We sell cleaning appliances for the home, and customers in flats keep asking for a safe way to clean the outside of windows they can't reach.
We want a corded window cleaning robot that one person sets on the glass, starts and takes off again.

1. Volume: 60,000 a year.
2. Cost: no more than 38 euros, assembled and tested, without adapter and packing.
3. It works on upright glass of any thickness, single or multiple glazing, from one side only.
4. At rest on clean glass its grip is at least 1.5 times its own weight with a full tank, on mains and during a mains failure.
5. It cleans 1 m² in no more than 6 minutes.
6. It carries 50 ml of water and wets the glass itself. The level can be seen from outside, and refilling needs no tools.
7. The cloths come off for washing without tools.
8. Size: within 330 x 160 x 90 mm. Mass: no more than 1.25 kg with an empty tank.
9. When the mains fails it stays on the glass for 20 minutes and calls for help.
10. It runs from our existing adapter: 24 V, 3 A (72 W), 5.5 x 2.1 mm barrel connector with an M8 lock nut.
11. Supply lead and safety line are one braided cord, 4 mm thick and good for 785 N. Its fixing in the robot takes a 340 N pull when the cord catches a fall, without loading the electrical contacts.
12. It meets wet glass and household glass cleaner every time it is used. Water and damp air must not reach the electronics or the battery.
13. One control on the robot starts and pauses it, and its state shows there. It also obeys our infrared remote and a phone.

# The design

### How hard it must press

At the mass limit, with 50 ml aboard, the robot weighs 12.8 N. A reserve of 1.5 asks for 19 N of friction. I take 0.53 for microfibre on glass, so the cloths need 36 N of press in all, even during a mains failure. Too little friction drops the robot; too much stalls its drives.

### Cloths that are also the wheels

| Choice | Option | At the brief's limits | Result |
|---|---|---|---|
| Hold | Magnets through the pane | Pull depends on glazing thickness, and a second half goes outside | Out |
| Hold | Suction | Any thickness, one side | Chosen |
| Travel | Belts beside a fixed cloth | Belts must drag the cloth and lift the weight; once wet belts grip no better than cloth and share the load equally, nothing is left to climb with | Out |
| Travel | Two turning pads | All the press both grips and wipes | Chosen |
| Air | A fan for each pad | Independent grip, but a second motor, impeller and driver | Out on cost |
| Air | One fan, joined chamber | A leak at one pad weakens both | Chosen |

A leak at the edge of a pane could so drop the robot onto its cord. At 12.8 / (0.53 × π × 0.062²) = 2,000 Pa the held pad alone can only just carry the weight. With the body upright it also resists the turning pad, so even under the robot's own 11.1 N it creeps sooner, at about 2,100 Pa: reckoned as under the pad size below, the shares of its friction are then 0.86 and 0.51, and √(0.86² + 0.51²) = 1. So on mains the controller stops the swing and reverses it as soon as the chamber's pressure sensor reads less than 2,500 Pa; whether it is quick enough has to be tested.

One pad holds while the other turns, the body swings about the held pad, and then they change roles. The axes are 150 mm apart. A 25° swing moves a pad's centre 65 mm, so one swing a second moves the body about 33 mm/s. Cleaning 1 m² in 6 minutes with a 145 mm pad needs 19 mm/s, which leaves the rest for overlap.

### Pad size, set by its own drag

The pads are 145 mm across, with 5 mm between them. Each seals on a flat land with a mean radius of 62 mm. At 2,900 Pa the press is π × 0.062² × 2,900 = 35 N a pad, and turning takes 35 × 0.53 × 0.062 = 1.15 N m. A 160 mm pad would fit the width limit, but it would press with 44 N and ask 1.6 N m, more than the 1.3 N m that the drive below can keep up.

With the body level, its weight of 11.1 N, 75 mm from the held axis, asks 0.83 N m. The turning pad's reaction is larger, so the controller turns it at 70 rpm, in the sense that opposes the weight.

With the body upright there is little weight to oppose. At 70 rpm the held pad would then need some 15% more friction than it has, and would creep. So here the controller turns the moving pad at 20 rpm on the glass, and swings the body the way its reaction pushes. The pad's land runs at 130 mm/s and its centre at 65. Averaged round the land, 0.93 of its friction then resists turning and 0.26 drags on its centre, which takes load off the held pad:

| On the held pad | Sum | Share of its friction |
|---|---|---|
| Drag and weight | 0.26 × 18.6 = 4.8 N; √(11.1² + 4.8²) = 12.1 N | 12.1 / 18.6 = 0.65 |
| Turning, with the body leaning 12.5° | 0.93 × 1.15 − 4.8 × 0.15 + 11.1 × 0.075 × sin 12.5° = 0.53 N m | 0.53 / 1.15 = 0.46 |
| Together | √(0.65² + 0.46²) | 0.8 |

### Motor lying flat, 100 to 1

An upright motor on a planetary head of about 25 mm would reach 24 + 25 + 40.5 = 89.5 mm from the glass before any cover, against a limit of 90. So a brushed 385 motor lies flat and drives a worm (25 to 1), then a spur pair (48 to 12).

| Link, wheel axis | Needed | Given |
|---|---|---|
| Motor and gearing | 1.15 N m for the pad, about 0.08 for its felt seal | 21 mN m × 100 × 0.62 = 1.3 N m at 70 rpm; 1.7 peak |
| Pinion tooth | 1.7 / 0.0192 = 89 N; 89 / (7.0 × 0.8 × 0.245) = 65 MPa | Hardened sintered steel; too much for acetal over a long life |
| Helical wheel tooth | 1.7 / 4 / 0.0126 = 34 N; 34 / (6 × 1 × 0.34) = 17 MPa | Acetal; its wear and fatigue against the worm, when warm, must still be worked out |
| Lower bearing | 22 N from the weight, 60 N from the gear | 686 ball bearing |
| Plastic wheel | 1.7 N m through 4.9 mm of grip | 17 MPa on an 11 mm steel hexagon; 140 MPa if it sat straight on the shaft's flats |

The worm's lead angle is 7.2°, close to the friction angle, so the shorted motor winding helps it to hold. There are no brakes or encoders; an inertial sensor measures the swing. Both drives are the same assembly, one turned half round.

### One fan, and its damp exhaust

A 62 mm impeller at 24,000 rpm has a tip speed of 78 m/s. Half of 1.2 × 78² is 3,650 Pa; I reckon on 2,900 at the pads after losses, still to be tested. The motor gives 10 mN m, or 25 W. Moving 3 l/s at 2,900 Pa takes 9 W of that, and the rest covers losses.

The air has passed wet cloth. A walled well and two flues lead it straight to perforated finger recesses in the flanks, walled off from boards and battery. Nine slots at the low end drain the housing.

### Water by its own weight

A pump would spray in any position, but adds cost and a driver. Instead a curved tank sits in the end that hangs uppermost, about 110 mm above two ultrasonic spray discs at the waist. So it sprays only with the button end up. The level shows through a clear pane in the chassis wall.

### Mains failure and a fall

Fan 1.35 A, turning wheel 0.94, spray 0.13 and logic 0.05 make 2.47 A of the adapter's 3. A limiter throttles the wheels at 2.9 A, so the fan never starves.

When the mains fails, a 14.8 V, 500 mAh pack feeds fan and logic alone. The controller slows the fan to 17,500 rpm, and the suction falls to 2,900 × (17.5 / 24)² = 1,540 Pa, or 37 N on both pads; the robot's own 11.1 N asks 1.5 × 11.1 / 0.53 = 31 N. Fan and logic then take 32.4 × (17.5 / 24)³ + 1.2 = 13.8 W, so about 6.6 Wh usable lasts 29 minutes.

A bead moulded through the cord's braid bears on a slotted bulkhead on the chamber lid. At 340 N it presses with about 12 MPa, and the ties behind bend at about 18 MPa (340 × 14 / 259). The lid's foot bears on an abutment in the chassis, which relieves the lid screws.

### What 60,000 a year allows

| Pieces | Material | Process | What it asks |
|---|---|---|---|
| Shell, top cover | ABS | Moulded, painted | Draft; gate hidden under the cover |
| Chassis, chamber lid, wheels, cleaning rings, rotor guard | PC-ABS | Moulded | Even walls, cored bosses |
| Gear cases and covers, output gears, fan mount, impeller, shroud | PA6-GF30 | Moulded | Parting on the motor's axis; 0.3 mm gear root fillets |
| Tank and its lid | Clear ABS | Moulded, ultrasonic weld | Tongue with a melting ridge |
| Vent inserts, spray retainers | ABS | Moulded | Draft |
| Button, light ring | PC | Moulded | Infrared and lamp light must pass |
| Helical wheel | Acetal | Moulded, teeth hobbed | Plain rim |
| Pinion, wheel driver, worm bush | Steel, stainless steel, bronze | Sintered | Constant section |
| Worm; output shaft | Brass; stainless 303 | Turned | Ground journals on the shaft |
| Motor plate, tether clamp | Galvanised steel | Stamped | Flat |
| Gaskets, battery pads; felts | Foam; felt | Die cut | Flat |
| Small seals, fill plug | Silicone | Pressed | Can be stripped off its core |
| Cloths | Microfibre | Cut, sewn | Elastic hem |
| Cord sleeve | TPE | Moulded onto the cord | Parting along its axis |
| Two circuit boards | FR4 | Etched, placed, reflowed | Flat |

Motors, bearings, pack, spray discs, sensors, connectors and screws are bought.

### Leads, assembly and service

No lead crosses a turning joint. Motor leads lie in open silicone seals in the chamber wall, so they go in with their plugs on.

Everything builds up from the chassis: drives, tank, chamber lid, water tubes, fan, spray discs, battery, main board, cord, shell, then wheels and pads. The wheel driver is pressed on while an anvil backs the shaft, so no bearing takes that force.

For service the cleaning rings snap off, which uncovers the wheel screws and the six shell screws. The shell lifts off over the cord, and a loop in the button lead lets its plug be reached.

### Check against the brief

| Target | Verdict |
|---|---|
| 60,000 a year | Met: most pieces come from moulds, dies and presses |
| 38 euros | Not costed; served by one fan, brushed motors, two like drives, and no pump or encoders; parts and assembly have to be priced before release |
| Any glazing, one side | Met |
| Grip 1.5 times weight | Reckoned 3.3 on mains and 1.8 on the pack; wet glass to be tested |
| 1 m² in 6 minutes | Reckoned 33 mm/s against the 19 needed, to be tested: with the body upright, the held pad has no more friction than the turning pad that it must resist, and it bears the weight too, so at 70 rpm it would creep. At 20 rpm it uses about 0.8 of its friction; the best speed for each angle of the body has to be found on glass, and the slower pad may wipe less |
| 50 ml, visible level, refill without tools | Met: about 51 ml; with the robot lying on its pads, the pane shows the level only up to about 23 ml, but on its back, as it is filled, from 51 − 23 = 28 ml nearly to full; the upper cleaning ring must come off to fill it |
| Cloths without tools | Met |
| 330 x 160 x 90 mm | Met: 296 x 145 x 80, cord sleeve included |
| 1.25 kg | Met: 1.08 kg |
| 20 minutes and a call | Sounder planned on the main board, only its duct is drawn; its loudness through closed glazing has to be measured; 29 minutes reckoned, and 29 × 0.8 = 23 once the pack is a fifth weaker, to be tested |
| Adapter and cord | Adapter met: wheels throttled at 2.9 A of its 3, 5.5 x 2.1 plug with M8 thread. Cord 4 mm, specified for 785 N; the joint where its rope leaves the moulded plug must be pulled to that load |
| 340 N pull | To be tested; the bead grips the braid, so the cores and contacts are spared |
| Damp kept out; plastics against glass cleaner | Damp is open: the fan motor draws cooling air from the housing, which takes it in at the drain slots, button and sounder holes, so damp can reach the boards. Boards and pack need a sealing coat, which isn't in the model yet; then both to be tested |
| Controls | Button and light ring are drawn; the lamps and Bluetooth are planned but not drawn, and have to be tested. Remote: missed from behind the pane, as its receiver looks out through the button, away from the glass; it needs a second receiver facing the glass, or the buyer must accept the phone alone there, which is still to be asked |

The thinnest margin is the drive: 1.3 N m against about 1.23. It rests on assumed friction and gear efficiency, and at a friction of 0.57 it is gone: 35 × 0.57 × 0.062 + 0.08 = 1.32 N m. Both must be measured before release; if they fall short, the drive needs a stronger motor or the pads less suction. A sticky pane will use the peak torque. Some 4.5 ml of water also stays below the tank's outlets.

The controller's leak response and pad speeds have to be proved on glass: the robot can't be released without them.

design.py (build123d, millimetres) builds the pieces and their assembly, and ends with product, the parts list, where each made piece names the folder of its shop programs. Its other words: bodies: what moves as one, the first standing still; joins: how the copies of a body hold; joints: a tree, each at 0 in the pose drawn; stops: copies that meet at the end of a range; couples: gears, screws, belts and cables; cables: drawn only; order: each copy with the way it comes from, and how far; show: about six seconds of the product at work; stands: false if it is held, hung or bolted down; mounted: what a wall, door or bench holds; yearly: how many are made in a year; spec: the ratings, loads, sizes and flows of such a product; drives: what moves each axis; tools: tool points with their payload. Part 1 of 3:

FILE: design.py
"""Twin-disc window cleaning robot, 295 x 145 x 80.

Pieces are drawn in the robot's own frame: X along the body toward the button, Y across, Z away from
the glass, origin on the glass between the pads. Drive and wheel pieces have their wheel's axis as Z."""
import functools
import math

from build123d import *


# ---------------------------------------------------------------- pads and pose
PAD_D, PAD_H, PAD_X = 145, 15, 75
CLOTH_T, HEM_R, HEM_Z = 3, 55, 16
LIFT = 25
WALL, SIDE_WALL, RIB, DRAFT, FINE_DRAFT = 2, 2.3, 1.4, 1, 0.6
CORNER, RIB_ROOT = 0.8, 0.5  # radii of the inside corners between walls, and at the roots of thin ribs
SHUT = 3  # lean of an edge along which the halves of a mould shut on each other
PLAY, DIRECTOR = 0.3, 0.4  # a side, at the lips of the housing; height of the ridge that an ultrasonic weld melts

# ---------------------------------------------------------------- skin
LOBE_X, LOBE_R, WAIST = 74, 70.5, 62.5
BASE_Z, SEAM_Z, CREASE_Z, SHOULDER_Z, FOOT_Z, COVER_Z, EDGE_Z, TOP_Z = 22, 39, 47, 61, 63, 75, 77, 80
FLOOR_Z, DECK_Z = BASE_Z + WALL, COVER_Z - WALL
TUB_DRAFT, TUB_ROUND, BAND_LEAN = 3, 2.5, 0.3
SHOULDER_X, SHOULDER_R = 78.5, 57.5
TERRACE_X, TERRACE_R, TERRACE_Z = 65, 32, 64  # where the shoulder's slope ends, inside the hump
HUMP_FOOT = (107, 40.5, 40.5, 40.5)  # half length, half width, corner radius, cheek radius
HUMP_TOP = (96, 33.5, 10, 70)
HUMP_TURNS = (62, 46)
CROWN_ACROSS, CROWN_ALONG = 200, 3000
CREASE_ROUND, SHOULDER_ROUND, FOOT_ROUND, TOP_ROUND = 4, 1.2, 2.5, 2
LIP_T, LIP_H, DECK_W, TOWER_Z = 1, 2, 7, 45
GATE_X, GATE_D, GATE_DEEP = 92.5, 5.5, 0.8  # pocket in the top cover's underside for the stub of the shell's gate
COVER_LAND = 0.8  # in place of a feather edge
BUTTON_X, RING_PLAN, RING_TURNS, RING_T, BUTTON_Z = 60.5, (17, 11, 4, 22), (55, 35), 1.3, 79.8
SOUND_X, SOUND_R, SOUND_D = -61, 3.5, 1.8
DUCT_R, DUCT_Z = (4.6, 6), 65.6  # from the sounder up to its holes
LEVEL_W, LEVEL_Z, LEVEL_T = 64, 28.5, 1.3  # window for the water level
VENT_L, VENT_Y0, VENT_Y1, VENT_CORNER = 89, 35.2, 43.5, 3
VENT_BACK, VENT_FLOOR, VENT_ROUND, VENT_T = 30.5, 58.5, 6, 1.5
GRIP_Z, GRIP_T = 69, 1.4  # blunt edge that the fingers lift by, backed from inside
VENT_HOLE, VENT_PITCH, VENT_ROWS, VENT_COUNT = 1.9, 3, (35, 37.2, 39.4, 41.6), 24
VENT_SCREW, VENT_EAR_Z, VENT_EAR_T = (50, 28.5), 70.5, 2
LEAD_D, LEAD_AT, LEAD_RISE = 4, (-140.3, 0, 54), 30
NOTCH_W, NOTCH_Z = 9, 53.5  # for the lead
DRAIN, DRAIN_R, DRAINS, DRAIN_STEP = (6, 2.4), 63, 9, 7.3

# ---------------------------------------------------------------- screws: thread, length, head, head height
SMALL, MEDIUM, LARGE = (2.2, 6.5, 4.2, 1.8), (2.6, 8, 4.9, 2.15), (2.9, 9.5, 5.5, 2.4)
PILOT = {SMALL: 1.75, MEDIUM: 2.05, LARGE: 2.3}
CLEAR = {SMALL: 2.5, MEDIUM: 2.9, LARGE: 3.3}
BOSS = {SMALL: 4.8, MEDIUM: 5.4, LARGE: 6.2}

# ---------------------------------------------------------------- gearing, 25 x 48 / 12 = 100 to 1
SPUR_M, PINION_N, GEAR_N, SHIFT, BACKLASH = 0.8, 12, 48, 0.3, 0.07
GEAR_ROOT_ROUND = 0.3  # fillet at the roots of the output gear's moulded teeth
WORM_M, WORM_N, WORM_PD, PRESSURE = 1, 25, 8, 20
HELIX = math.degrees(math.asin(WORM_M / WORM_PD))
WORM_LEAD = math.pi * WORM_M / math.cos(math.radians(HELIX))
WORM_WHEEL_PD = WORM_N * WORM_LEAD / math.pi
WORM_OD, WORM_ROOT, WORM_L, WORM_NECK = WORM_PD + 2 * WORM_M, WORM_PD - 2.5 * WORM_M, 12, 1
WORM_GROOVE, WORM_BACKLASH = 0.73, 0.06  # width at the root; taken off the wheel's teeth
CLUSTER_ANGLE, CLUSTER_R = 75, SPUR_M * (PINION_N + GEAR_N) / 2
CLUSTER = (CLUSTER_R * math.cos(math.radians(CLUSTER_ANGLE)), CLUSTER_R * math.sin(math.radians(CLUSTER_ANGLE)))
WORM_Y, WORM_Z = CLUSTER[1] + (WORM_WHEEL_PD + WORM_PD) / 2, 39
GEAR_Z, GEAR_W, PINION_W, WORM_WHEEL_W, CLUSTER_TOP, HUB_TOP = 27.6, 7.4, 8, 6, 43, 42
PINION_Z, PINION_SEAT, PINION_BORE, CLUSTER_HUB = WORM_Z - WORM_WHEEL_W / 2 - PINION_W, 4, 3.05, 14.8  # the seat is how far the pinion reaches into the helical wheel
DOWEL_D, DOWEL_L, DOWEL_Z = 3, 24, 23
SHAFT_D, SHAFT_BODY, SHAFT_END, GEAR_FLATS, WHEEL_FLATS = 6, 8, 9.5, 6.4, 4.6
DRIVER_FLATS, DRIVER_Z, END_FLOAT, TIGHT, WASHER_T = 11, (9.2, 18.2), 0.1, 0.03, 0.5
BEARING_D, BEARING_W, BEARING_RING, BEARING_Z = 13, 5, 8.2, (20.5, 43)  # 686
MOTOR_D, MOTOR_L, MOTOR_SHAFT, MOTOR_BOSS, MOTOR_HOLES, MOTOR_TABS = 27.7, 38, 2.29, 10, 16, 20  # 385 frame
WORM_OUT, WORM_BORE, WORM_END, KNURL_D, KNURL_L = 16.5, 2.3, 1.2, 2.33, 4  # the worm's middle from the motor's face
MOTOR_X = CLUSTER[0] - WORM_OUT
SHAFT_FLAT_TOP, SHAFT_THREAD, SHAFT_HOLE = DRIVER_Z[1], 7, 9
PLATE_W, PLATE_H, PLATE_T, PLATE_WEDGE = 25, 24, 1, 8
BUSH_X, BUSH_D, BUSH_L = 15.1, 6, 4
CASE_T, CASE_Z, CASE_TOP, GEAR_ROOM, CLUSTER_ROOM, CASE_BOSS = 1.8, 24.5, 46.8, 20.7, 14.5, 17
CASE_END, CASE_FOOT = 13.7, 19

# ---------------------------------------------------------------- vacuum chamber and fan
THROAT_D, CHAMBER_R, BAY_X, BAY_Y, BAY_ROUNDS = 65, 33, (20, 98.2), 54.8, (3, 18, 3)
RIM_Z, LID_Z, DOME_Z, LID_T, LID_FLANGE = 33.6, 35, 56, 1.8, 3.5
GASKET_T = 2
WELL_R, WELL_OFF, WELL_LEDGE, INLET_D = 35, 1.2, 1, 22
FLUE_X, FLUE_Y, FLUE_T = -31, 44, 1.6  # from the fan's well up to a vent
EXHAUST, EXHAUST_RAIL, VENT_GASKET = (FLUE_X, 11, 34, 42.9), 2, (76, 15, 1.5)
FAN_D, FAN_EYE, FAN_Z, FAN_T, BLADE_H, BLADES, BLADE_T, BLADE_R = 62, 26, 40, 1.5, 6, 9, 1.2, 16.2
FAN_SHAFT, FAN_FLAT, FAN_HUB_Z, FAN_THREAD, EYE_GAP, GATE_RING = 4, 1.55, (42.5, 51), 4.5, 0.4, (5.1, 6.7)
MOUNT_Z, MOUNT_POST_X, MOUNT_POST_Y, MOUNT_PAD, MOUNT_SOCKET = 52.5, (8, -24), 48.5, 1, 0.7
FAN_MOTOR_D, FAN_MOTOR_PCD, FAN_MOTOR_PILOT, COOLING_D = 33, 22, 9, 2.5
FAN_MOTOR_Z = MOUNT_Z + WALL + MOUNT_PAD
GUARD_R, GUARD_T, GUARD_Z, GUARD_EAR_Z, GUARD_SCREW = 17.4, 1.3, (58.7, 75.6), 61.2, (22.5, 35)
PORT_Y, PORT_W, PORT_Z, WIRE_GAP, WIRE_D, WIRE_Z = 48, 5.6, 28.4, 2.4, 1.2, 32.4  # notch for the motor leads
LANE_X, LANE_Z = (14.1, 16.4), MOUNT_Z + WALL + 0.8  # spray and motor leads, where they pass under a vent

# ---------------------------------------------------------------- wheels and rings
WHEEL_R, WHEEL_Z, WHEEL_BORE, COLLAR_Z, HUB_D, SPOKES, SPOKE_Z = 50.8, 15, 62, 20.5, 17, 12, 3.5
RING_BORE, LEDGE_Z, STEP_R, LAND_R, RING_RIBS, RING_T_WALL = 93, 8, 54, 59, 24, 1.7
HOOKS, HOOK_W, HOOK_T, HOOK_R, BARB, WINDOW_R = 6, 7, 1, WHEEL_R + 0.2, 0.7, 49.7
RING_GASKET_R, RING_GASKET_SQUEEZED = (47.7, 51.3), 1.4
KEYS, KEY_R, KEY_T, KEY_POINT = 24, (39, 46.1), 1.8, 1.2
TOOTH_R, TOOTH_Z, TOOTH_PLAY = (44, 47.2), (5, 12.6), 0.03  # the keys' draft adds 0.09 a side
FELT_R, FELT_T, SKIRT_R, SKIRT_TIP, SKIRT_Z = (33.5, 40), 3, 36.3, 1, 17.7

# ---------------------------------------------------------------- spray
TANK_R, TANK_SPLIT, TANK_TOP, TANK_TOP_R, TONGUE_H = (38, 65.7), 46, 58.3, 57.5, 1.2
OUTLET_R, OUTLET_Z, OUTLET_LAND, SPIGOT_D, SPIGOT_L, SPIGOT_BORE = 52, 40, 6, 3.4, 6, 1.6
FILLER_R, FILLER_D, FILLER_BORE, FILLER_Z, STRAP_ANGLE, STRAP_HOLE, STRAP_GRIP = 58, 11, 8, 21, -17, 3, 1.3
TANK_SCREW_R, TANK_SCREW_ANGLE, BREATHER_R = 52, 23, 51
NOZZLE_Y, NOZZLE_L, NOZZLE_W, NOZZLE_Z, NOZZLE_SCREW = 46.5, 46, 26, 16.5, 17
DISC_D, DISC_T, CUP_D, CUP_Z = 16, 0.8, 19.4, 18.5
FEED_AT, BLEED_X, BLEED_D, NOZZLE_WIRE, PLUG_WAY = (-2.5, 50), 4.8, 1.5, (15.2, 37), (6.4, 5)
TUBE_D, TUBE_BORE, TUBE_Y = 4.5, 2.5, 59.1

# ---------------------------------------------------------------- electrics and tether
BOARD_Z, BOARD_T, BOARD_X, BOARD_NECK, BOARD_R, BOARD_CENTRE = 59.5, 1.6, (-95, -49, -24), 26, 33, -66
BOARD_HOLES = [(x, side * y) for x, y in ((-44.5, 21.5), (-85, 19)) for side in (1, -1)]
SENSOR_AT, SENSOR_H, SENSOR_SEAT, SENSOR_PORT, O_RING_T, GLAND_D, GLAND_Z = (-72, 17), 3, 50.5, 3, 1.5, 5.4, 53.9
KEY_BOARD, KEY_BOARD_T, KEY_BOARD_Z, KEY_SCREW_Y = (42, 44), 1.2, 69.6, 17.5
RING_STEP_Z, SWITCH_H, PLUNGER_D, PLUNGER_TOP, STROKE, BUTTON_PLAY = 74, 3.5, 3.5, KEY_BOARD_Z + 7, 0.25, 0.4
PACK, PACK_AT, PACK_PAD, PACK_PAD_X, PACK_SWELL, POCKET_H = (52, 17, 29), (-70.5, 48), (28, 12, 4), -80, 3, 12
CLAMP_X, CLAMP_Y, CLAMP_Z, CLAMP_PLAN, CLAMP_T, CLAMP_CORE, LEAD_Z = -126, 7.5, 54.3, (8, 24), 1.5, 3.6, 50.1
BULKHEAD_T, TIE_T, TIE_Y, TIE_END, TIE_Z, BEAD_D, BEAD_L = 3.8, 2.6, 5.6, -84, 58.6, 8, 7
BEAD_X, ANCHOR_END, ANCHOR_W, ANCHOR_PLAY, ANCHOR_RIBS = CLAMP_X + BULKHEAD_T / 2, CLAMP_X - 3.6, 28, 0.2, (-12, -4, 4, 12)
ROPE_OFF, ROPE_OUT = 6.8, 29  # where the rope leaves the supply plug
# JST sockets: pitch, length beyond the end pins, depth, height, height with the plug, pins off centre
JST = {"PH": (2, 3.9, 4.5, 6, 8, 0.55), "XH": (2.5, 4.9, 5.75, 7, 9.8, 0.525)}
# series, ways, place of the middle of the pins, turn
SOCKETS = {
    "supply": ("XH", 2, (-77, 0), 90), "fan": ("XH", 3, (-29, 0), 90), "pack": ("PH", 3, (-58, 17.5), 0),
    "upper motor": ("PH", 2, (-29, 12), 90), "lower motor": ("PH", 2, (-29, -12), 90),
    "left spray": ("PH", 2, (-29, 20.5), 90), "right spray": ("PH", 2, (-29, -20.5), 90),
    "keys": ("PH", 6, (-36.5, 12), 90), "key board": ("PH", 6, (BUTTON_X - 10, 0), 270),
}


def polar(r, angle, centre=(0, 0)):
    return (centre[0] + r * math.cos(math.radians(angle)), centre[1] + r * math.sin(math.radians(angle)))


def both_ends(places):
    return [*places, *((-x, -y) for x, y in places)]


def four(x, y):
    return both_ends([(x, y), (x, -y)])


def on_drives(places):
    return both_ends([(PAD_X + x, y) for x, y in places])


CASE_SCREWS = [(7.6, WORM_Y + 10.8), polar(26.5, 140), polar(26.5, 310)]
DRIVE_SCREWS = [(1.4, WORM_Y + 10.8), polar(26.8, 225), polar(26.8, 10)]
CASE_PINS = [polar(GEAR_ROOM + 4, 152), polar(GEAR_ROOM + 4, 298)]
LID_SCREWS = both_ends([(0, 39.7), polar(39.7, -58, (PAD_X, 0)), (104.9, 35.5)])
LID_WEBS = (-90, 122, 180, 90, 302, 0)  # from each lid screw to the chamber wall
LID_PINS = both_ends([(36, -38.7)])
LOBE_SCREWS, WAIST_SCREWS = four(*polar(61, 59, (PAD_X, 0))), both_ends([(36, -51.5)])
SHELL_SCREWS = LOBE_SCREWS + WAIST_SCREWS
MOUNT_POSTS, GUARD_SCREWS = both_ends([(x, MOUNT_POST_Y) for x in MOUNT_POST_X]), both_ends([polar(*GUARD_SCREW)])
FEEDS, BLEEDS = ([(x, side * y) for side in (1, -1)] for x, y in (FEED_AT, (BLEED_X, NOZZLE_Y)))
STRAP_AT = polar(FILLER_R, STRAP_ANGLE, (PAD_X, 0))
TANK_SCREWS = [polar(TANK_SCREW_R, side * TANK_SCREW_ANGLE, (PAD_X, 0)) for side in (1, -1)]

POSE = Plane(origin=(0, 0, LIFT + PAD_X + PAD_D / 2), x_dir=(0, 0, 1), z_dir=(0, -1, 0)).location
DRIVES = [Pos(PAD_X, 0), Rot(0, 0, 180) * Pos(PAD_X, 0)]  # upper, lower
TANK_FRAME = Pos(PAD_X, 0) * Rot(0, 0, -45)
ADD, CUT = Mode.ADD, Mode.SUBTRACT


# ================================================================ features
def drafted(plan, root, tip, draft=DRAFT):
    """A plan raised from the height root to the height tip, leaning in by the draft."""
    up, solids = (0, 0, math.copysign(1, tip - root)), []
    for face in plan.faces():
        solid = Solid.extrude(face.moved(Location((0, 0, root))), (0, 0, tip - root))
        if draft:
            sides = [f for f in solid.faces() if abs(f.normal_at().Z) < 0.5]
            solid = solid.draft(sides, Plane(origin=(0, 0, root), z_dir=up), draft)
        solids.append(solid)
    return solids


def block(plan, root, tip, mode=ADD, draft=DRAFT):
    add(drafted(plan, root, tip, draft), mode=mode)


def peg(d, root, tip, mode=ADD, draft=FINE_DRAFT):
    """A round boss or hole at the current places, d across at its root."""
    with Locations((0, 0, (root + tip) / 2)):
        if not draft:
            Cylinder(d / 2, abs(tip - root), mode=mode)
        else:
            radii = (d / 2, d / 2 - abs(tip - root) * math.tan(math.radians(draft)))
            Cone(*(radii if tip > root else radii[::-1]), abs(tip - root), mode=mode)


def boss(screw, root, tip, r=0):
    """A screw boss with the screw's boss diameter at its tip, and a fillet r at its root."""
    d = BOSS[screw] + 2 * abs(tip - root) * math.tan(math.radians(FINE_DRAFT))
    post(d, root, tip, r) if r else peg(d, root, tip)


def bore(d, mouth, floor, lead=0.3, draft=0):
    """A hole with a lead-in at its mouth."""
    way = math.copysign(1, floor - mouth)
    narrow = d / 2 - abs(floor - mouth) * math.tan(math.radians(draft))
    add(turned([(0, mouth), (d / 2 + lead, mouth), (d / 2, mouth + way * lead), (narrow, floor), (0, floor)]), mode=CUT)


def pilot(screw, mouth, floor):
    bore(PILOT[screw], mouth, floor, draft=FINE_DRAFT)


def turned(profile):
    """The solid that a list of (radius, z) gives about Z."""
    return Solid.revolve(Face(Wire.make_polygon([(r, 0, z) for r, z in profile])), 360, Axis.Z)


def collar(inner, outer, root, tip, draft=DRAFT, r=0):
    """A round wall at the current places, by its radii at the root, with fillets r there."""
    lean = abs(tip - root) * math.tan(math.radians(draft))
    wall = turned([(inner, root), (outer, root), (outer - lean, tip), (inner + lean, tip)])
    add(footed(wall, root, r) if r else wall)


def fin(profile, thick, root, tip):
    """A rib along X with this outline of (radius, z), thick at the height root."""
    with BuildPart() as form:
        block(oblong(0, PAD_D, -thick / 2, thick / 2), root, tip, draft=FINE_DRAFT)
        with BuildSketch(Plane.XZ):
            Polygon(*profile, align=None)
        extrude(amount=thick, both=True, mode=Mode.INTERSECT)
    return form.part


def oblong(x0, x1, y0, y1, corner=0):
    with BuildSketch() as plan:
        with Locations(((x0 + x1) / 2, (y0 + y1) / 2)):
            RectangleRounded(abs(x1 - x0), abs(y1 - y0), corner) if corner else Rectangle(abs(x1 - x0), abs(y1 - y0))
    return plan.sketch


def two_flats(d, across):
    with BuildSketch() as plan:
        Circle(d / 2)
        Rectangle(2 * d, across, mode=Mode.INTERSECT)
    return plan.sketch


def arc(centre, r, start, end):
    return Edge.make_three_point_arc(*(polar(r, a, centre) for a in (start, (start + end) / 2, end)))


def twice(half):
    """The face inside half an outline and the same half turned about Z."""
    return Face(Wire([*half, *(e.rotate(Axis.Z, 180) for e in half)]))


def ruled(*levels):
    return Solid.make_loft([plan.outer_wire().moved(Location((0, 0, z))) for plan, z in levels], ruled=True)


def level(shape, z):
    """The edges that lie flat at one height."""
    return [e for e in shape.edges() if all(abs(e.position_at(t).Z - z) < 1e-4 for t in (0, 0.3, 0.5, 1))]


def footed(form, root, r=CORNER):
    """A wall, rib or boss with a fillet all round its foot, where it stands at the height root."""
    size = form.bounding_box()
    slab, back = oblong(size.min.X - 2 * r, size.max.X + 2 * r, size.min.Y - 2 * r, size.max.Y + 2 * r), root + math.copysign(WALL, root - size.center().Z)
    with BuildPart() as foot:
        add(form)
        block(slab, root, back, draft=0)
        fillet([e for e in level(foot, root) if size.min.X - r < e.center().X < size.max.X + r and size.min.Y - r < e.center().Y < size.max.Y + r], r)
        block(slab, root, back, CUT, 0)
    return foot.part


def rib(plan, root, tip, r=CORNER, draft=FINE_DRAFT):
    """A wall or rib that is filleted into the face it stands on."""
    add([footed(solid, root, r) for solid in drafted(plan, root, tip, draft)])


def post(d, root, tip, r=CORNER):
    """A round boss at the current places, d across at its root and filleted there."""
    add(footed(turned([(0, root), (d / 2, root), (d / 2 - abs(tip - root) * math.tan(math.radians(FINE_DRAFT)), tip), (0, tip)]), root, r))


def pocket(plan, mouth, floor, r=CORNER, draft=FINE_DRAFT):
    """A hollow with a fillet round its floor."""
    with BuildPart() as room:
        block(plan, mouth, floor, draft=draft)
        fillet(level(room, floor), r)
    add(room.part, mode=CUT)


def rounded_path(points, r):
    """Straight runs through the points, joined by bends of radius r."""
    with BuildLine() as path:
        corners, start = [Vector(p) for p in points], Vector(points[0])
        for before, corner, after in zip(corners, corners[1:], corners[2:]):
            a, b = (corner - before).normalized(), (after - corner).normalized()
            reach = r * math.tan(math.radians(a.get_angle(b) / 2))
            if (corner - a * reach - start).dot(a) < 0.01:
                raise ValueError(f"no room for the bend at {corner}")
            Line(start, corner - a * reach)
            TangentArc(corner - a * reach, start := corner + b * reach, tangent=a)
        Line(start, corners[-1])
    return Wire(path.edges())


# ================================================================ outlines
WAIST_R = (LOBE_X**2 + WAIST**2 - LOBE_R**2) / (2 * (LOBE_R - WAIST))
WAIST_TURN = math.degrees(math.atan2(LOBE_X, WAIST + WAIST_R))


def waisted(inset=0):
    r = LOBE_R - inset
    return twice([arc((LOBE_X, 0), r, -90, 90), arc((LOBE_X, 0), r, 90, 90 + WAIST_TURN),
                  arc((0, WAIST + WAIST_R), WAIST_R + inset, WAIST_TURN - 90, -WAIST_TURN - 90), arc((-LOBE_X, 0), r, 90 - WAIST_TURN, 90)])


def stadium(x, r):
    """Its sides are divided like those of the waisted outline, to loft from it."""
    stops = [x * f for f in (1, 0.82, -0.82, -1)]
    return twice([arc((x, 0), r, -90, 90), *(Edge.make_line((a, r), (b, r)) for a, b in zip(stops, stops[1:]))])


def oval(sizes, turns, inset=0):
    """Straight sides, and ends of a corner, a cheek and a tip arc that meet at the angles in turns."""
    half_l, half_w, corner, cheek = (size - inset for size in sizes)
    a, b = turns
    corner_y = half_w - corner
    cheek_y = corner_y + (corner - cheek) * math.sin(math.radians(a))
    tip = cheek + cheek_y / math.sin(math.radians(b))
    cheek_x = half_l - tip - (cheek - tip) * math.cos(math.radians(b))
    corner_x = cheek_x - (corner - cheek) * math.cos(math.radians(a))
    return twice([arc((corner_x, -corner_y), corner, -90, -a), arc((cheek_x, -cheek_y), cheek, -a, -b), arc((half_l - tip, 0), tip, -b, b),
                  arc((cheek_x, cheek_y), cheek, b, a), arc((corner_x, corner_y), corner, a, 90), Edge.make_line((corner_x, half_w), (-corner_x, half_w))])


def hump_at(z, inset=0):
    f = (z - FOOT_Z) / (EDGE_Z - FOOT_Z)
    return oval([a + f * (b - a) for a, b in zip(HUMP_FOOT, HUMP_TOP)], HUMP_TURNS, inset), z


def ring_plan(inset=0):
    return oval(RING_PLAN, RING_TURNS, inset)


def crown(inset=0):
    """All that lies under the doubly curved top."""
    def section(x, y=45):
        z = TOP_Z - inset - x**2 / (2 * CROWN_ALONG)
        low = z - y**2 / (2 * CROWN_ACROSS)
        corners = [(x, y, low), (x, y, FOOT_Z), (x, -y, FOOT_Z), (x, -y, low)]
        return Wire([Edge.make_three_point_arc(corners[3], (x, 0, z), corners[0]), *(Edge.make_line(a, b) for a, b in zip(corners, corners[1:]))])
    return Solid.make_loft([section(x) for x in (-120, 0, 120)])


@functools.cache
def skin(inset=0):
    """The shell's solid form up to the top cover; with an inset, the room inside it."""
    with BuildPart() as form:
        add(ruled((waisted(1.1 * inset), SEAM_Z - inset), (waisted(BAND_LEAN + 1.1 * inset), CREASE_Z - inset / 4),
                  (stadium(SHOULDER_X, SHOULDER_R - 0.65 * inset), SHOULDER_Z - inset), (stadium(TERRACE_X, TERRACE_R - inset), TERRACE_Z - inset)))
        if not inset:
            fillet(level(form, SHOULDER_Z), SHOULDER_ROUND)
            fillet(level(form, CREASE_Z), CREASE_ROUND)
        else:
            fillet(level(form, SHOULDER_Z - inset), WALL / 2)
            fillet(level(form, CREASE_Z - inset / 4), CREASE_ROUND - inset)
        add(ruled(hump_at(SHOULDER_Z - 3 - inset, 1.15 * inset), hump_at(COVER_Z - inset, 1.15 * inset)))
        if not inset:
            fillet([e for e in form.edges() if all(abs(e.position_at(t).Z - FOOT_Z) < 0.9 for t in (0, 0.5, 1))], FOOT_ROUND)
        else:
            fillet(level(form, COVER_Z - inset), WALL / 2)
    return form.part


def chamber(grow=0, domes=False):
    """Plan of the vacuum chamber: both throats, the duct between them and a bay for each drive; or only one of its two ends."""
    (x0, x1), (motor_round, worm_round, nook) = BAY_X, BAY_ROUNDS
    r, y = CHAMBER_R + grow, BAY_Y + grow
    nook += LID_FLANGE - grow
    foot = (x1 + grow + nook, math.sqrt((r + nook) ** 2 - (x1 + grow + nook - PAD_X) ** 2))
    turn = math.degrees(math.atan2(foot[1], foot[0] - PAD_X))
    worm_corner, motor_corner = (x1 - worm_round, BAY_Y - worm_round), (x0 + motor_round, BAY_Y - motor_round)
    end = [arc((PAD_X, 0), r, -90, turn), arc(foot, nook, 180 + turn, 180), Edge.make_line((x1 + grow, foot[1]), (x1 + grow, worm_corner[1])),
           arc(worm_corner, worm_round + grow, 0, 90), Edge.make_line((worm_corner[0], y), (motor_corner[0], y)), arc(motor_corner, motor_round + grow, 90, 180)]
    if not domes:
        neck = (x0 - grow - nook / 2, r + nook / 2)
        return twice([*end, Edge.make_line((x0 - grow, motor_corner[1]), (x0 - grow, neck[1])), arc(neck, nook / 2, 0, -90), Edge.make_line((neck[0], r), (-PAD_X, r))])
    corners = [(x0 - grow, motor_corner[1]), (x0 - grow, 0), (x0 + 5 - grow, 0), (x0 + 5 - grow, -r), (PAD_X, -r)]
    with BuildSketch() as plan:
        add(Face(Wire([*end, *(Edge.make_line(a, b) for a, b in zip(corners, corners[1:]))])))
        with Locations((0, -WELL_OFF)):
            Circle(WELL_R + LID_T - grow, mode=CUT)
        fillet([v for v in plan.vertices() if v.X < x0 + 6 and v.Y < CHAMBER_R], 1.5 + grow)
    return plan.sketch


def well(wall=0, off_domes=WELL_LEDGE):
    """Plan of the room that the fan blows into: the well between the domes, and a flue on each side."""
    with BuildSketch() as plan:
        Rectangle(2 * WELL_R + 10, 2 * CHAMBER_R - 6)
        with PolarLocations(0, 2):
            add(oblong(FLUE_X - wall, BAY_X[0] + 2, 0, FLUE_Y + wall, 1 + wall))
        with PolarLocations(0, 2):
            add(chamber(LID_T + off_domes, domes=True), mode=CUT)
    return plan.sketch


def band(outer, inner):
    return Face(outer.outer_wire(), [inner.outer_wire()])


# ================================================================ shell, cover, button, vents
def make_shell():
    with BuildPart() as room:
        add(skin(WALL))
        with Locations(*SHELL_SCREWS):
            peg(BOSS[LARGE], TOWER_Z, TERRACE_Z, CUT, -FINE_DRAFT)
        for x in (PACK_PAD_X - 8, PACK_PAD_X + 8):  # ribs that press on the pack's pad
            block(oblong(x - 0.5, x + 0.5, PACK_AT[1] - 5, PACK_AT[1] + 5), FLOOR_Z + PACK[2] + 0.65 * PACK_PAD[2], TERRACE_Z, CUT, -FINE_DRAFT)
    with BuildPart() as shell:
        add(skin())
        add(room.part, mode=CUT)
        with PolarLocations(0, 2):
            rib(oblong(1 - VENT_L / 2, VENT_L / 2 - 1, VENT_Y0 - GRIP_T, VENT_Y0 + 0.2), DECK_Z, GRIP_Z, RIB_ROOT)
        block(waisted(SIDE_WALL - LIP_T - PLAY), SEAM_Z, SEAM_Z + LIP_H + 0.2, CUT)
        for places, deep in ((LOBE_SCREWS, 9), (WAIST_SCREWS, 14.5)):  # cored up to the wall
            with Locations(*places):
                pilot(LARGE, TOWER_Z, TOWER_Z + deep)
        with BuildSketch() as hatch:  # under the top cover
            add(hump_at(EDGE_Z, DECK_W)[0])
            with Locations(*((x, y - math.copysign(3, y)) for x, y in four(*VENT_SCREW))):
                SlotCenterToCenter(6, BOSS[SMALL] + 0.4, rotation=90)
        block(hatch.sketch, DECK_Z - 0.5, COVER_Z + 1, CUT, 0)
        for side in (1, -1):
            block(oblong(-VENT_L / 2, VENT_L / 2, side * VENT_Y0, side * VENT_Y1, VENT_CORNER), VENT_FLOOR, COVER_Z - 0.2, CUT, -FINE_DRAFT)
        add(lead_notch(), mode=CUT)
    return shell.part


def lead_notch(grow=0):
    """Open to the rim, so that the shell goes on and comes off over the cord."""
    r = NOTCH_W / 2 + grow
    with BuildPart() as notch:
        with BuildSketch(Plane.YZ.offset(-LOBE_X - LOBE_R - 2)):
            with Locations((0, NOTCH_Z)):
                Circle(r)
            Polygon((-r - PLAY, SEAM_Z - 1), (r + PLAY, SEAM_Z - 1), (r, NOTCH_Z), (-r, NOTCH_Z), align=None)
        extrude(amount=14)
    return notch.part


def lead_frame():
    """On the bevel where the lead leaves, Z pointing out."""
    x, z = polar(1, 180 - LEAD_RISE)
    return Plane(origin=LEAD_AT, x_dir=(0, 1, 0), z_dir=(x, 0, z)).location


def make_top_cover():
    with BuildPart() as room:
        block(hump_at(EDGE_Z, DECK_W + PLAY + 1.4)[0], DECK_Z - 3, TOP_Z, draft=FINE_DRAFT)
        add(crown(WALL), mode=Mode.INTERSECT)
        with Locations((BUTTON_X, 0)):  # collar for the light ring
            block(ring_plan(-1.7), RING_STEP_Z + RING_T, TOP_Z, CUT, 0)
    with BuildPart() as cover:
        add(ruled(hump_at(COVER_Z + COVER_LAND), hump_at(TOP_Z + 0.5)))
        add(crown(), mode=Mode.INTERSECT)
        fillet(cover.faces().sort_by(Axis.Z)[-1].edges(), TOP_ROUND)
        block(*hump_at(COVER_Z + COVER_LAND), COVER_Z, draft=0)
        block(hump_at(EDGE_Z, DECK_W + PLAY)[0], COVER_Z, DECK_Z, draft=12)  # lip that tapers to lead in
        add(room.part, mode=CUT)
        with Locations((GATE_X, 0)):
            peg(GATE_D, COVER_Z, COVER_Z + GATE_DEEP, CUT, 20)
        with Locations((SOUND_X, 0)):
            collar(*DUCT_R, EDGE_Z + 1, DUCT_Z, FINE_DRAFT)
        with Locations(*four(*VENT_SCREW)):
            peg(BOSS[SMALL] + 0.1, COVER_Z + 0.8, VENT_EAR_Z)
            pilot(SMALL, VENT_EAR_Z, COVER_Z + 0.9)
        with Locations((BUTTON_X, KEY_SCREW_Y), (BUTTON_X, -KEY_SCREW_Y)):
            boss(SMALL, EDGE_Z + 0.5, KEY_BOARD_Z)
            pilot(SMALL, KEY_BOARD_Z, COVER_Z + 1.3)
        with Locations((BUTTON_X, 0)):
            block(ring_plan(-0.1), RING_STEP_Z, TOP_Z + 1, CUT, -FINE_DRAFT)
        with Locations((SOUND_X, 0)), PolarLocations(SOUND_R, 4):
            peg(SOUND_D, COVER_Z, TOP_Z + 1, CUT, 0)
    return cover.part


def make_light_ring():
    """Shows the lamps; its skirt stands on the button board."""
    shoulder = RING_STEP_Z + RING_T
    with BuildPart() as ring:
        block(ring_plan(), shoulder, BUTTON_Z, draft=FINE_DRAFT)
        fillet(level(ring, BUTTON_Z), 0.5)
        block(ring_plan(-2.3), KEY_BOARD_Z, shoulder, draft=FINE_DRAFT)
        block(ring_plan(-0.9), KEY_BOARD_Z, RING_STEP_Z, CUT, FINE_DRAFT)
        block(ring_plan(RING_T - 0.05), RING_STEP_Z, BUTTON_Z, CUT, FINE_DRAFT)
    return ring.part


def make_button():
    """Unpainted, of a tinted PC that passes the remote's infrared. It rides on the switch's stem; four tabs keep it in, with play so that it never holds the switch down."""
    flange = RING_STEP_Z - BUTTON_PLAY
    foot = flange - 1.2
    with BuildPart() as button:
        block(ring_plan(RING_T + 0.25), foot, BUTTON_Z, draft=FINE_DRAFT)
        fillet(level(button, BUTTON_Z), 0.6)
        with BuildSketch() as tabs:  # the lamps shine up between them
            with PolarLocations(0, 2, 0, 180):
                Rectangle(3 * RING_PLAN[0], 5)
            add(ring_plan(-0.4), mode=Mode.INTERSECT)
        block(tabs.sketch, foot, flange, draft=0)
        pocket(ring_plan(2 * RING_T + 0.2), foot, BUTTON_Z - 1.6)
        post(PLUNGER_D + 2.3, BUTTON_Z - 1.6, RING_STEP_Z, RIB_ROOT)  # socket for the switch's stem
        bore(PLUNGER_D - TIGHT, RING_STEP_Z, PLUNGER_TOP)
        bore(PLUNGER_D - 1.4, PLUNGER_TOP, BUTTON_Z - 1.4, 0.1)
    return button.part


def scoop(grow=0):
    """The finger recess in the left flank, grown by a wall."""
    with BuildPart() as form:
        block(oblong(-VENT_L / 2 - grow, VENT_L / 2 + grow, VENT_BACK - grow, VENT_Y1 + grow), VENT_FLOOR - grow, COVER_Z, draft=-DRAFT)
        fillet(form.edges().filter_by(Axis.X).group_by(Axis.Z)[0].sort_by(Axis.Y)[0], VENT_ROUND + grow)
        fillet([e for e in form.edges() if abs(e.center().X) > VENT_L / 2 - 1 and e.center().Z < COVER_Z - 0.1 and e.center().Y < VENT_Y1 - 1], 2 + grow)
    return form.part


def make_vent():
    x, y = VENT_SCREW
    with BuildPart() as vent:
        add(scoop(VENT_T))
        block(oblong(-VENT_GASKET[0] / 2, VENT_GASKET[0] / 2, EXHAUST[2] - EXHAUST_RAIL, VENT_Y1), VENT_FLOOR + 1, VENT_FLOOR - VENT_T)  # seat of the gasket
        with BuildSketch() as ears:
            with Locations((0, y)):
                SlotCenterToCenter(2 * x, 6)
                with Locations((0, 5)):
                    Trapezoid(2 * x + 3, 5, 45)
                Rectangle(VENT_L - 8, 20, mode=CUT)
        block(ears.sketch, VENT_EAR_Z - VENT_EAR_T, VENT_EAR_Z, draft=0)
        add(scoop(), mode=CUT)
        add(skin(WALL), mode=Mode.INTERSECT)
        with Locations((x, y), (-x, y)):
            peg(CLEAR[SMALL], VENT_EAR_Z - VENT_EAR_T, VENT_EAR_Z, CUT, 0)
        for row, row_y in enumerate(VENT_ROWS):
            with Locations((0, row_y)), GridLocations(VENT_PITCH, 0, VENT_COUNT - row % 2, 1):
                peg(VENT_HOLE, VENT_FLOOR - 2, VENT_FLOOR + 1, CUT, 0)
    return vent.part


def make_vent_gasket():
    """Leads a flue's damp air into the vent and keeps it from the boards; it also holds down the leads that cross beside the flue."""
    with BuildPart() as gasket:
        with BuildSketch():
            with Locations((0, sum(EXHAUST[2:]) / 2)):
                RectangleRounded(*VENT_GASKET[:2], 2)
            add(oblong(*EXHAUST, 1), mode=CUT)
        extrude(amount=VENT_GASKET[2])
    return gasket.part


# ================================================================ chassis and chamber
def tub(inset=0):
    with BuildPart() as form:
        block(waisted(inset * SIDE_WALL / WALL), SEAM_Z, BASE_Z + inset, draft=TUB_DRAFT)
        fillet(level(form, BASE_Z + inset), max(TUB_ROUND - inset, 0.8))
    return form.part


def level_notch(grow=0, top=TANK_SPLIT):
    """The gap in the chassis wall that shows the tank, carried on outward."""
    return drafted(oblong(PAD_X + OUTLET_R, PAD_X + 2 * TANK_R[1], -LEVEL_W / 2 - grow, LEVEL_W / 2 + grow), LEVEL_Z - grow, top, -TUB_DRAFT)[0]


def make_chassis():
    with BuildPart() as chassis:
        add(tub())
        add(tub(WALL), mode=CUT)
        with BuildPart(mode=Mode.PRIVATE) as lip:  # with a lead-in for the shell
            block(waisted(SIDE_WALL - LIP_T), SEAM_Z, SEAM_Z + LIP_H, draft=0)
            chamfer(level(lip, SEAM_Z + LIP_H), 0.5)
            block(waisted(SIDE_WALL), SEAM_Z, SEAM_Z + LIP_H, CUT, 0)
        add(lip.part)
        add(level_notch(), mode=CUT)

        # slots at the low end drain the housing and hold it at the room's pressure
        with BuildSketch() as drains:
            with Locations((-LOBE_X, 0)), PolarLocations(DRAIN_R, DRAINS, 180 - DRAIN_STEP * (DRAINS - 1) / 2, DRAIN_STEP * DRAINS):
                SlotOverall(*DRAIN)
        block(drains.sketch, BASE_Z, FLOOR_Z, CUT, 0)

        # air throats, each with a spider that centres the gear case
        with BuildSketch() as throat:
            Circle(THROAT_D / 2)
            Circle(CASE_BOSS / 2 + 3.5, mode=CUT)
            for angle in (10, 135, 225, 300):
                Rectangle(THROAT_D, 7, angle, (Align.MIN, Align.CENTER), CUT)
            fillet(throat.vertices(), 1.5)
            Circle(CASE_BOSS / 2 + 0.1)
        with Locations(*DRIVES):
            block(throat.sketch, BASE_Z, FLOOR_Z, CUT, 0)
            add(footed(turned([(SKIRT_R - WALL / 2, BASE_Z), (SKIRT_R + WALL / 2, BASE_Z), (SKIRT_R + SKIRT_TIP / 2, SKIRT_Z), (SKIRT_R - SKIRT_TIP / 2, SKIRT_Z)]), BASE_Z))

        # chamber wall, with a notch for each motor's leads and a saddle for its can
        rib(band(chamber(2.65), chamber(0.35)), FLOOR_Z, RIM_Z)
        saddle_x = MOTOR_X - MOTOR_L + 8
        with BuildPart(mode=Mode.PRIVATE) as saddle:
            rib(oblong(saddle_x - RIB / 2, saddle_x + RIB / 2, WORM_Y - 10, WORM_Y + 10), FLOOR_Z, FLOOR_Z + 4.5, RIB_ROOT)
            with Locations((saddle_x, WORM_Y, WORM_Z)):
                Cylinder(MOTOR_D / 2 + 0.1, 4, rotation=(0, 90, 0), mode=CUT)
        with Locations(*DRIVES):
            add(saddle.part)
            block(oblong(BAY_X[0] - PAD_X - 3, BAY_X[0] - PAD_X, PORT_Y - PORT_W / 2, PORT_Y + PORT_W / 2), PORT_Z, RIM_Z + 1, CUT, -FINE_DRAFT)

        # bosses and towers
        with Locations(*on_drives(DRIVE_SCREWS)):
            boss(MEDIUM, FLOOR_Z, WORM_Z - WALL, RIB_ROOT)
            pilot(MEDIUM, WORM_Z - WALL, FLOOR_Z + 0.5)
        with Locations(*(Pos(place) * Rot(0, 0, turn) for place, turn in zip(LID_SCREWS, LID_WEBS))):
            block(oblong(0, 5, -1.2, 1.2), FLOOR_Z, RIM_Z - 1, draft=FINE_DRAFT)
            boss(MEDIUM, FLOOR_Z, LID_Z, RIB_ROOT)
            pilot(MEDIUM, LID_Z, FLOOR_Z + 0.5)
        with Locations(*LID_PINS):
            add(turned([(0, FLOOR_Z), (1.5, FLOOR_Z), (1.35, LID_Z + 2.4), (0.9, LID_Z + 3), (0, LID_Z + 3)]))
        with Locations(*SHELL_SCREWS):
            post(LARGE[2] + 4, FLOOR_Z, TOWER_Z)
            peg(LARGE[2] + 1, BASE_Z, TOWER_Z - WALL, CUT)
            peg(CLEAR[LARGE], TOWER_Z - WALL, TOWER_Z, CUT, 0)

        # abutment that takes the tether's pull from the lid's anchor, so that the lid screws don't
        face, wall = ANCHOR_END - ANCHOR_PLAY, -LOBE_X - LOBE_R
        with BuildPart(mode=Mode.PRIVATE) as abutment:
            with BuildSketch() as grid:
                add(oblong(face - SIDE_WALL, face + 0.3, ANCHOR_RIBS[0], ANCHOR_RIBS[-1]))
                for y in ANCHOR_RIBS:
                    add(oblong(wall, -PAD_X - math.sqrt((CHAMBER_R + 1.5) ** 2 - y**2), y - WALL / 2, y + WALL / 2))
                fillet([v for v in grid.vertices() if abs(v.X - face) < 2 * SIDE_WALL], CORNER)
            rib(grid.sketch, FLOOR_Z, SEAM_Z - 1, draft=0.5)
            for step, height in ((face, LID_Z), (CLAMP_X + 6, RIM_Z - 1)):
                block(oblong(step, -PAD_X, -ANCHOR_W, ANCHOR_W), height, SEAM_Z, CUT, -0.5)
            add(tub(WALL / 2), mode=Mode.INTERSECT)
        add(abutment.part)

        # pocket for the pack, with a lead-in, and room for a foam pad that lets the cells swell
        (long, wide, _), (x, y), rim = PACK, PACK_AT, FLOOR_Z + POCKET_H
        outside, inside = (oblong(x - long / 2 - 0.8 - grow, x + long / 2 + 0.8 + grow, y - wide / 2 - grow, y + wide / 2 + PACK_SWELL + grow, grow + 1.2).face() for grow in (1.7, 0))
        rib(band(outside, inside), FLOOR_Z, rim)
        block(inside, rim - 2.5, rim, CUT, -15)

        # tank: filler hole, eye for the plug's strap, screw holes
        with Locations((PAD_X + FILLER_R, 0)):
            bore(FILLER_D + 0.4, FLOOR_Z, BASE_Z)
        with Locations(STRAP_AT):
            peg(STRAP_HOLE + 5, BASE_Z, FILLER_Z)
            peg(STRAP_HOLE + 2.4, FLOOR_Z, FILLER_Z + STRAP_GRIP, CUT)
            bore(STRAP_HOLE, FILLER_Z, FLOOR_Z)
        with Locations(*TANK_SCREWS):
            peg(CLEAR[MEDIUM], BASE_Z, FLOOR_Z, CUT, 0)
        with Locations((60, TUBE_Y + 3.8), (60, -TUBE_Y - 3.8), (60, 3.8 - TUBE_Y)):  # guides for the water tubes
            post(3.2, FLOOR_Z, OUTLET_Z + 3, RIB_ROOT)

        # a cup for each spray disc, fed low down through a spigot and bled at its highest point; the disc's plug passes the window beside it
        with PolarLocations(0, 2), Locations((0, NOZZLE_Y)):
            collar(CUP_D / 2, CUP_D / 2 + RIB, BASE_Z, CUP_Z)
            with Locations(Rot(0, 0, NOZZLE_WIRE[1])):
                block(oblong(CUP_D / 2 - 1, CUP_D / 2 + 2, -1.6, 1.6), CUP_Z, BASE_Z, CUT)
            with Locations((NOZZLE_SCREW, 0), (-NOZZLE_SCREW, 0)):
                boss(SMALL, BASE_Z, CUP_Z - 0.5)
                peg(BOSS[SMALL] - 1, FLOOR_Z, FLOOR_Z + 1)
                pilot(SMALL, CUP_Z - 0.5, FLOOR_Z - 0.3)
            with Locations(polar(*NOZZLE_WIRE)):
                block(oblong(-PLUG_WAY[0] / 2, PLUG_WAY[0] / 2, -PLUG_WAY[1] / 2, PLUG_WAY[1] / 2, 0.6), BASE_Z, FLOOR_Z, CUT, 0)
        with Locations(*FEEDS):
            add(spigot(FLOOR_Z, barb=0))
            peg(SPIGOT_BORE + 0.1, BASE_Z, FLOOR_Z + SPIGOT_L, CUT)
        with Locations(*BLEEDS):
            peg(BLEED_D, BASE_Z, FLOOR_Z, CUT, 0)
    return chassis.part


def spigot(root, barb=0.2):
    """For a 2.5 x 4.5 silicone tube. One that stands along its mould's pull has no barb, and holds by the tube's stretch."""
    tip, r = root + SPIGOT_L, SPIGOT_D / 2
    ridge = [(r, tip - 2.6), (r + barb, tip - 2.3)] if barb else [(r, tip - 0.6)]
    return turned([(0, root), (r + 0.06, root), *ridge, (r - 0.1, tip), (0, tip)])


def make_chamber_gasket():
    with BuildPart() as gasket:
        extrude(band(chamber(LID_FLANGE - 0.2), chamber(-0.3)), GASKET_T, dir=(0, 0, 1))
    return gasket.part


def tether_anchor():
    """A slotted bulkhead for the cord's bead, and three ties that lead a fall, some 340 N, into the dome."""
    plate = LID_Z + WALL
    with BuildPart() as anchor:
        for side in (1, -1):
            rib(oblong(CLAMP_X, TIE_END, side * TIE_Y - TIE_T / 2, side * TIE_Y + TIE_T / 2), plate, TIE_Z, draft=0.5)
        with BuildSketch(Plane.XZ):
            Polygon((CLAMP_X, plate), (TIE_END, plate), (TIE_END, DOME_Z - 0.2), (TIE_END - 16, TIE_Z), (CLAMP_X + 13, TIE_Z), (CLAMP_X + 4.5, CLAMP_Z), (CLAMP_X, CLAMP_Z), align=None)
        extrude(amount=2 * CLAMP_Y, both=True, mode=Mode.INTERSECT)
        rib(oblong(CLAMP_X, -PAD_X - CHAMBER_R, -TIE_T / 2, TIE_T / 2), plate, LEAD_Z - BEAD_D / 2 - 0.1, draft=0.5)
        block(oblong(CLAMP_X - BULKHEAD_T / 2, BEAD_X, -CLAMP_Y, CLAMP_Y), plate, CLAMP_Z, draft=0.5)
        with Locations((CLAMP_X, CLAMP_Y), (CLAMP_X, -CLAMP_Y)):
            boss(LARGE, plate, CLAMP_Z)
        with BuildSketch(Plane.YZ.offset(CLAMP_X)):
            with Locations((0, LEAD_Z)):
                Circle(LEAD_D / 2)
            Polygon((-LEAD_D / 2, LEAD_Z), (LEAD_D / 2, LEAD_Z), (LEAD_D / 2 + 0.1, CLAMP_Z), (-LEAD_D / 2 - 0.1, CLAMP_Z), align=None)
        extrude(amount=BULKHEAD_T, both=True, mode=CUT)
    return anchor.part

def make_chamber_lid():
    """A dome over each drive; between them the fan's well, which widens the way the air goes and is walled in up to the fan mount."""
    plate = LID_Z + WALL
    with BuildPart() as lid:
        with BuildSketch() as flange:
            add(chamber(LID_FLANGE))
            add(well(FLUE_T))
            with Locations(*(Pos(place) * Rot(0, 0, turn) for place, turn in zip(LID_SCREWS, LID_WEBS))):
                SlotCenterPoint((1, 0), (0, 0), 7.2)
            with PolarLocations(0, 2):
                for x in MOUNT_POST_X:
                    add(oblong(x - 3.1, x + 3.1, FLUE_Y - 3, MOUNT_POST_Y + 3.1, 3))
            with Locations(*LID_PINS):
                Circle(3.2)
            add(oblong(ANCHOR_END, 8 - PAD_X - CHAMBER_R, -ANCHOR_W / 2, ANCHOR_W / 2, 1))
        block(flange.sketch, LID_Z, plate, draft=0)
        with BuildPart(mode=Mode.PRIVATE) as dome:
            block(chamber(LID_T, domes=True), plate, DOME_Z, draft=FINE_DRAFT)
            fillet(level(dome, DOME_Z), 1.5)
        add(tether_anchor())
        block(well(FLUE_T, -WELL_LEDGE), plate, MOUNT_Z, draft=FINE_DRAFT)
        with BuildPart(mode=Mode.PRIVATE) as room:
            block(well(), plate, MOUNT_Z, draft=-FINE_DRAFT)
            fillet(level(room, plate), CORNER)
        add(room.part, mode=CUT)
        with PolarLocations(0, 2):
            add(footed(dome.part, plate))
            pocket(chamber(domes=True), LID_Z, DOME_Z - WALL)
        with Locations((CLAMP_X, CLAMP_Y), (CLAMP_X, -CLAMP_Y)):
            pilot(LARGE, CLAMP_Z, CLAMP_Z - 9)
            peg(CLAMP_CORE, LID_Z, CLAMP_Z - 11, CUT)
        collar(INLET_D / 2 - 0.1, FAN_EYE / 2 - EYE_GAP, plate, FAN_Z, r=RIB_ROOT)  # the shroud's neck runs between two collars
        collar(FAN_EYE / 2 + RIB + EYE_GAP, FAN_EYE / 2 + 2 * RIB + EYE_GAP, plate, FAN_Z - EYE_GAP, r=RIB_ROOT)
        add(turned([(0, LID_Z), (INLET_D / 2 + 1, LID_Z), (INLET_D / 2 + 0.08, LID_Z + 1), (INLET_D / 2, FAN_Z), (0, FAN_Z)]), mode=CUT)
        with Locations(*LID_SCREWS):
            peg(CLEAR[MEDIUM], LID_Z, plate, CUT, 0)
        with Locations(*LID_PINS):
            bore(3, LID_Z, plate)
        with PolarLocations(0, 2):
            for x in MOUNT_POST_X:
                block(oblong(x - 1.3, x + 1.3, FLUE_Y + FLUE_T / 2, MOUNT_POST_Y - 1.5), plate, MOUNT_Z - 1, draft=FINE_DRAFT)
        with Locations(*MOUNT_POSTS):
            boss(MEDIUM, plate, MOUNT_Z + MOUNT_SOCKET)
            pilot(MEDIUM, MOUNT_Z + MOUNT_SOCKET, plate + 2)
        with Locations(*BOARD_HOLES):
            boss(MEDIUM, DOME_Z, BOARD_Z, RIB_ROOT)
            peg(BOSS[MEDIUM] - 0.6, DOME_Z - WALL, DOME_Z - WALL - 2.6)
            pilot(MEDIUM, BOARD_Z, BOARD_Z - 7)
        with Locations(SENSOR_AT):  # pressure tap, with a gland for an O-ring 3 x 1.5 and free room round the port below it
            peg(8, DOME_Z - WALL, SENSOR_SEAT - 1.5)
            bore(GLAND_D, DOME_Z, GLAND_Z)
            peg(SENSOR_PORT + 0.8, GLAND_Z, SENSOR_SEAT, CUT)
            peg(1.5, SENSOR_SEAT - 1.5, SENSOR_SEAT, CUT, 0)
    return lid.part


def make_wire_seal():
    """Fills the notch in the chamber wall. The leads are laid into its two grooves, which the gasket closes; Z runs along them."""
    high, wires = RIM_Z - PORT_Z, WIRE_Z - (PORT_Z + RIM_Z) / 2
    with BuildPart() as seal:
        block(oblong(-PORT_W / 2 - 0.35, PORT_W / 2 + 0.35, -high / 2 - 0.3, high / 2 - 0.05), -1.3, 1.3, draft=0)
        for side in (1, -1):
            block(oblong(-PORT_W / 2 - 1, PORT_W / 2 + 1, -high / 2 - 1.2, high / 2 - 0.7, 0.6), side * 1.25, side * 2.3, draft=0)
        with BuildSketch() as grooves:
            with Locations((WIRE_GAP / 2, wires + 1), (-WIRE_GAP / 2, wires + 1)):
                SlotCenterToCenter(2, WIRE_D, 90)
        block(grooves.sketch, -2.3, 2.3, CUT, 0)
    return seal.part


# ================================================================ fan
def blade():
    """Curved backward for a fan that turns clockwise, out to the rim. The ridge on its edge melts into the shroud."""
    edge, half = FAN_Z + FAN_T, DIRECTOR * math.tan(math.radians(30))
    with BuildLine() as middle:
        ThreePointArc(polar(BLADE_R, 0), polar(FAN_D / 2 - 6.5, 24), polar(FAN_D / 2 + 1, 42))
    ridge = middle.edge().trim(0, 0.87).moved(Location((0, 0, edge)))
    with BuildPart() as vane:
        with BuildSketch() as plan:
            SlotArc(middle.edge(), BLADE_T)
            Circle(FAN_D / 2, mode=Mode.INTERSECT)
        block(plan.sketch, edge + BLADE_H, edge, draft=FINE_DRAFT)
        with BuildSketch(Plane(origin=ridge @ 0, x_dir=(0, 0, -1), z_dir=ridge % 0)):
            Polygon((0, -half), (DIRECTOR, 0), (0, half), align=None)
        sweep(path=ridge)
    return vane.part


def fan_shaft_plan(grow=0):
    with BuildSketch() as plan:
        Circle(FAN_SHAFT / 2 + grow)
        with Locations((FAN_FLAT + grow, 0)):
            Rectangle(2, 4, align=(Align.MIN, Align.CENTER), mode=CUT)
    return plan.sketch


def make_impeller():
    back, (nose, top), vane = FAN_Z + FAN_T + BLADE_H, FAN_HUB_Z, blade()
    with BuildPart() as impeller:
        add(turned([(0, nose), (3.4, nose), (4, back - 1), (5, back), (FAN_D / 2, back), (FAN_D / 2, back + FAN_T), (4, back + FAN_T), (3.8, top), (0, top)]))
        collar(*GATE_RING, back + FAN_T, top)  # takes the gate, off the hub's seat
        with PolarLocations(0, BLADES):
            add(vane)
        block(fan_shaft_plan(-0.015), nose, top, CUT, 0)
    return impeller.part


def make_impeller_shroud():
    """Flat under the blades; one tapered step round the eye centres it between their inner ends."""
    eye, top, step = FAN_EYE / 2, FAN_Z + FAN_T, BLADE_R - BLADE_T / 2 - 0.1
    with BuildPart() as shroud:
        add(turned([(eye, FAN_Z - 2), (eye + RIB - 0.1, FAN_Z - 2), (eye + RIB, FAN_Z), (FAN_D / 2, FAN_Z), (FAN_D / 2, top), (step, top), (step - 0.05, top + 0.5), (step - 0.4, top + 0.9),
                    (eye + 1.3, top + 0.9), (eye + 0.05, top - 0.7)]))
    return shroud.part


def make_fan_mount():
    """Shuts the well and the flues, but for an outlet under each vent."""
    top, (x0, x1, y0, y1), plate = MOUNT_Z + WALL, EXHAUST, well(FLUE_T, PLAY)
    with BuildPart() as mount:
        block(plate, MOUNT_Z, top, draft=0)
        with BuildSketch() as rails:
            with PolarLocations(0, 2):
                add(oblong(x0 - EXHAUST_RAIL, x1 + EXHAUST_RAIL, y0 - EXHAUST_RAIL, FLUE_Y + FLUE_T + 1))
            add(plate, mode=Mode.INTERSECT)
        block(rails.sketch, top, DOME_Z, draft=0)
        with BuildSketch() as outlets:
            with PolarLocations(0, 2):
                add(oblong(x0, x1, y0, y1, 1))
            add(well(FLUE_T, PLAY + 1.3), mode=Mode.INTERSECT)
        block(outlets.sketch, MOUNT_Z, DOME_Z, CUT, 0)
        with PolarLocations(0, 2):
            for x in MOUNT_POST_X:
                block(oblong(x - 4.2, x + 4.2, FLUE_Y - 1, MOUNT_POST_Y + 4.2, 3), MOUNT_Z, top, draft=0)
        bore(FAN_MOTOR_PILOT + 0.1, top, MOUNT_Z, 0.4)
        with PolarLocations(FAN_MOTOR_PCD / 2, 3):
            peg(5, top, FAN_MOTOR_Z, draft=0)
            peg(2.8, MOUNT_Z, FAN_MOTOR_Z, CUT, 0)
        with PolarLocations(FAN_MOTOR_PCD / 2, 3, 60):  # the back of the impeller draws dry air through the motor
            peg(COOLING_D, MOUNT_Z, top, CUT, 0)
        with Locations(*GUARD_SCREWS):
            boss(SMALL, top, GUARD_Z[0] + MOUNT_SOCKET)
            pilot(SMALL, GUARD_Z[0] + MOUNT_SOCKET, top - 0.5)

        # one socket and the slot opposite centre the impeller on its inlet, whatever the two plastics shrink; the other two posts only carry
        pivot, free, slide, other = MOUNT_POSTS
        with Locations(*MOUNT_POSTS):
            peg(CLEAR[MEDIUM] + 0.3, MOUNT_Z, top, CUT, 0)
        with Locations(pivot):
            bore(BOSS[MEDIUM] + 0.2, MOUNT_Z, MOUNT_Z + MOUNT_SOCKET)
        with Locations(free, other):
            bore(BOSS[MEDIUM] + 0.7, MOUNT_Z, MOUNT_Z + MOUNT_SOCKET, 0.2)
        with BuildSketch() as slot:
            with Locations(slide):
                SlotCenterToCenter(0.6, BOSS[MEDIUM] + 0.2, math.degrees(math.atan2(pivot[1], pivot[0])))
        block(slot.sketch, MOUNT_Z + MOUNT_SOCKET, MOUNT_Z, CUT, -15)
    return mount.part


def make_rotor_guard():
    """Keeps every lead off the fan motor's bell."""
    (rim, top), outer = GUARD_Z, GUARD_R + GUARD_T
    with BuildPart() as guard:
        peg(2 * outer, rim, top)
        fillet(level(guard, top), 2)
        with BuildSketch() as ears:
            SlotCenterToCenter(2 * GUARD_SCREW[0], 7.4, GUARD_SCREW[1])
        block(ears.sketch, rim, GUARD_EAR_Z, draft=0)
        with BuildPart(mode=Mode.PRIVATE) as room:
            peg(2 * GUARD_R, rim, top - GUARD_T)
            fillet(level(room, top - GUARD_T), 0.7)
        add(room.part, mode=CUT)
        with PolarLocations(9, 12):
            peg(COOLING_D, top - GUARD_T, top, CUT, 0)
        with Locations(*GUARD_SCREWS):
            bore(BOSS[SMALL] + 0.3, rim, rim + MOUNT_SOCKET, 0.2)
            peg(CLEAR[SMALL], rim, GUARD_EAR_Z, CUT, 0)
    return guard.part


def make_fan_gasket():
    with BuildPart() as gasket:
        with BuildSketch():
            Circle(FAN_MOTOR_D / 2 + 0.5)
            Circle(FAN_MOTOR_PILOT / 2 + 0.5, mode=CUT)
            with PolarLocations(FAN_MOTOR_PCD / 2, 3):
                Circle(2.7, mode=CUT)
            with PolarLocations(FAN_MOTOR_PCD / 2, 3, 60):
                Circle(COOLING_D / 2 + 0.75, mode=CUT)
        extrude(amount=1.5)
    return gasket.part
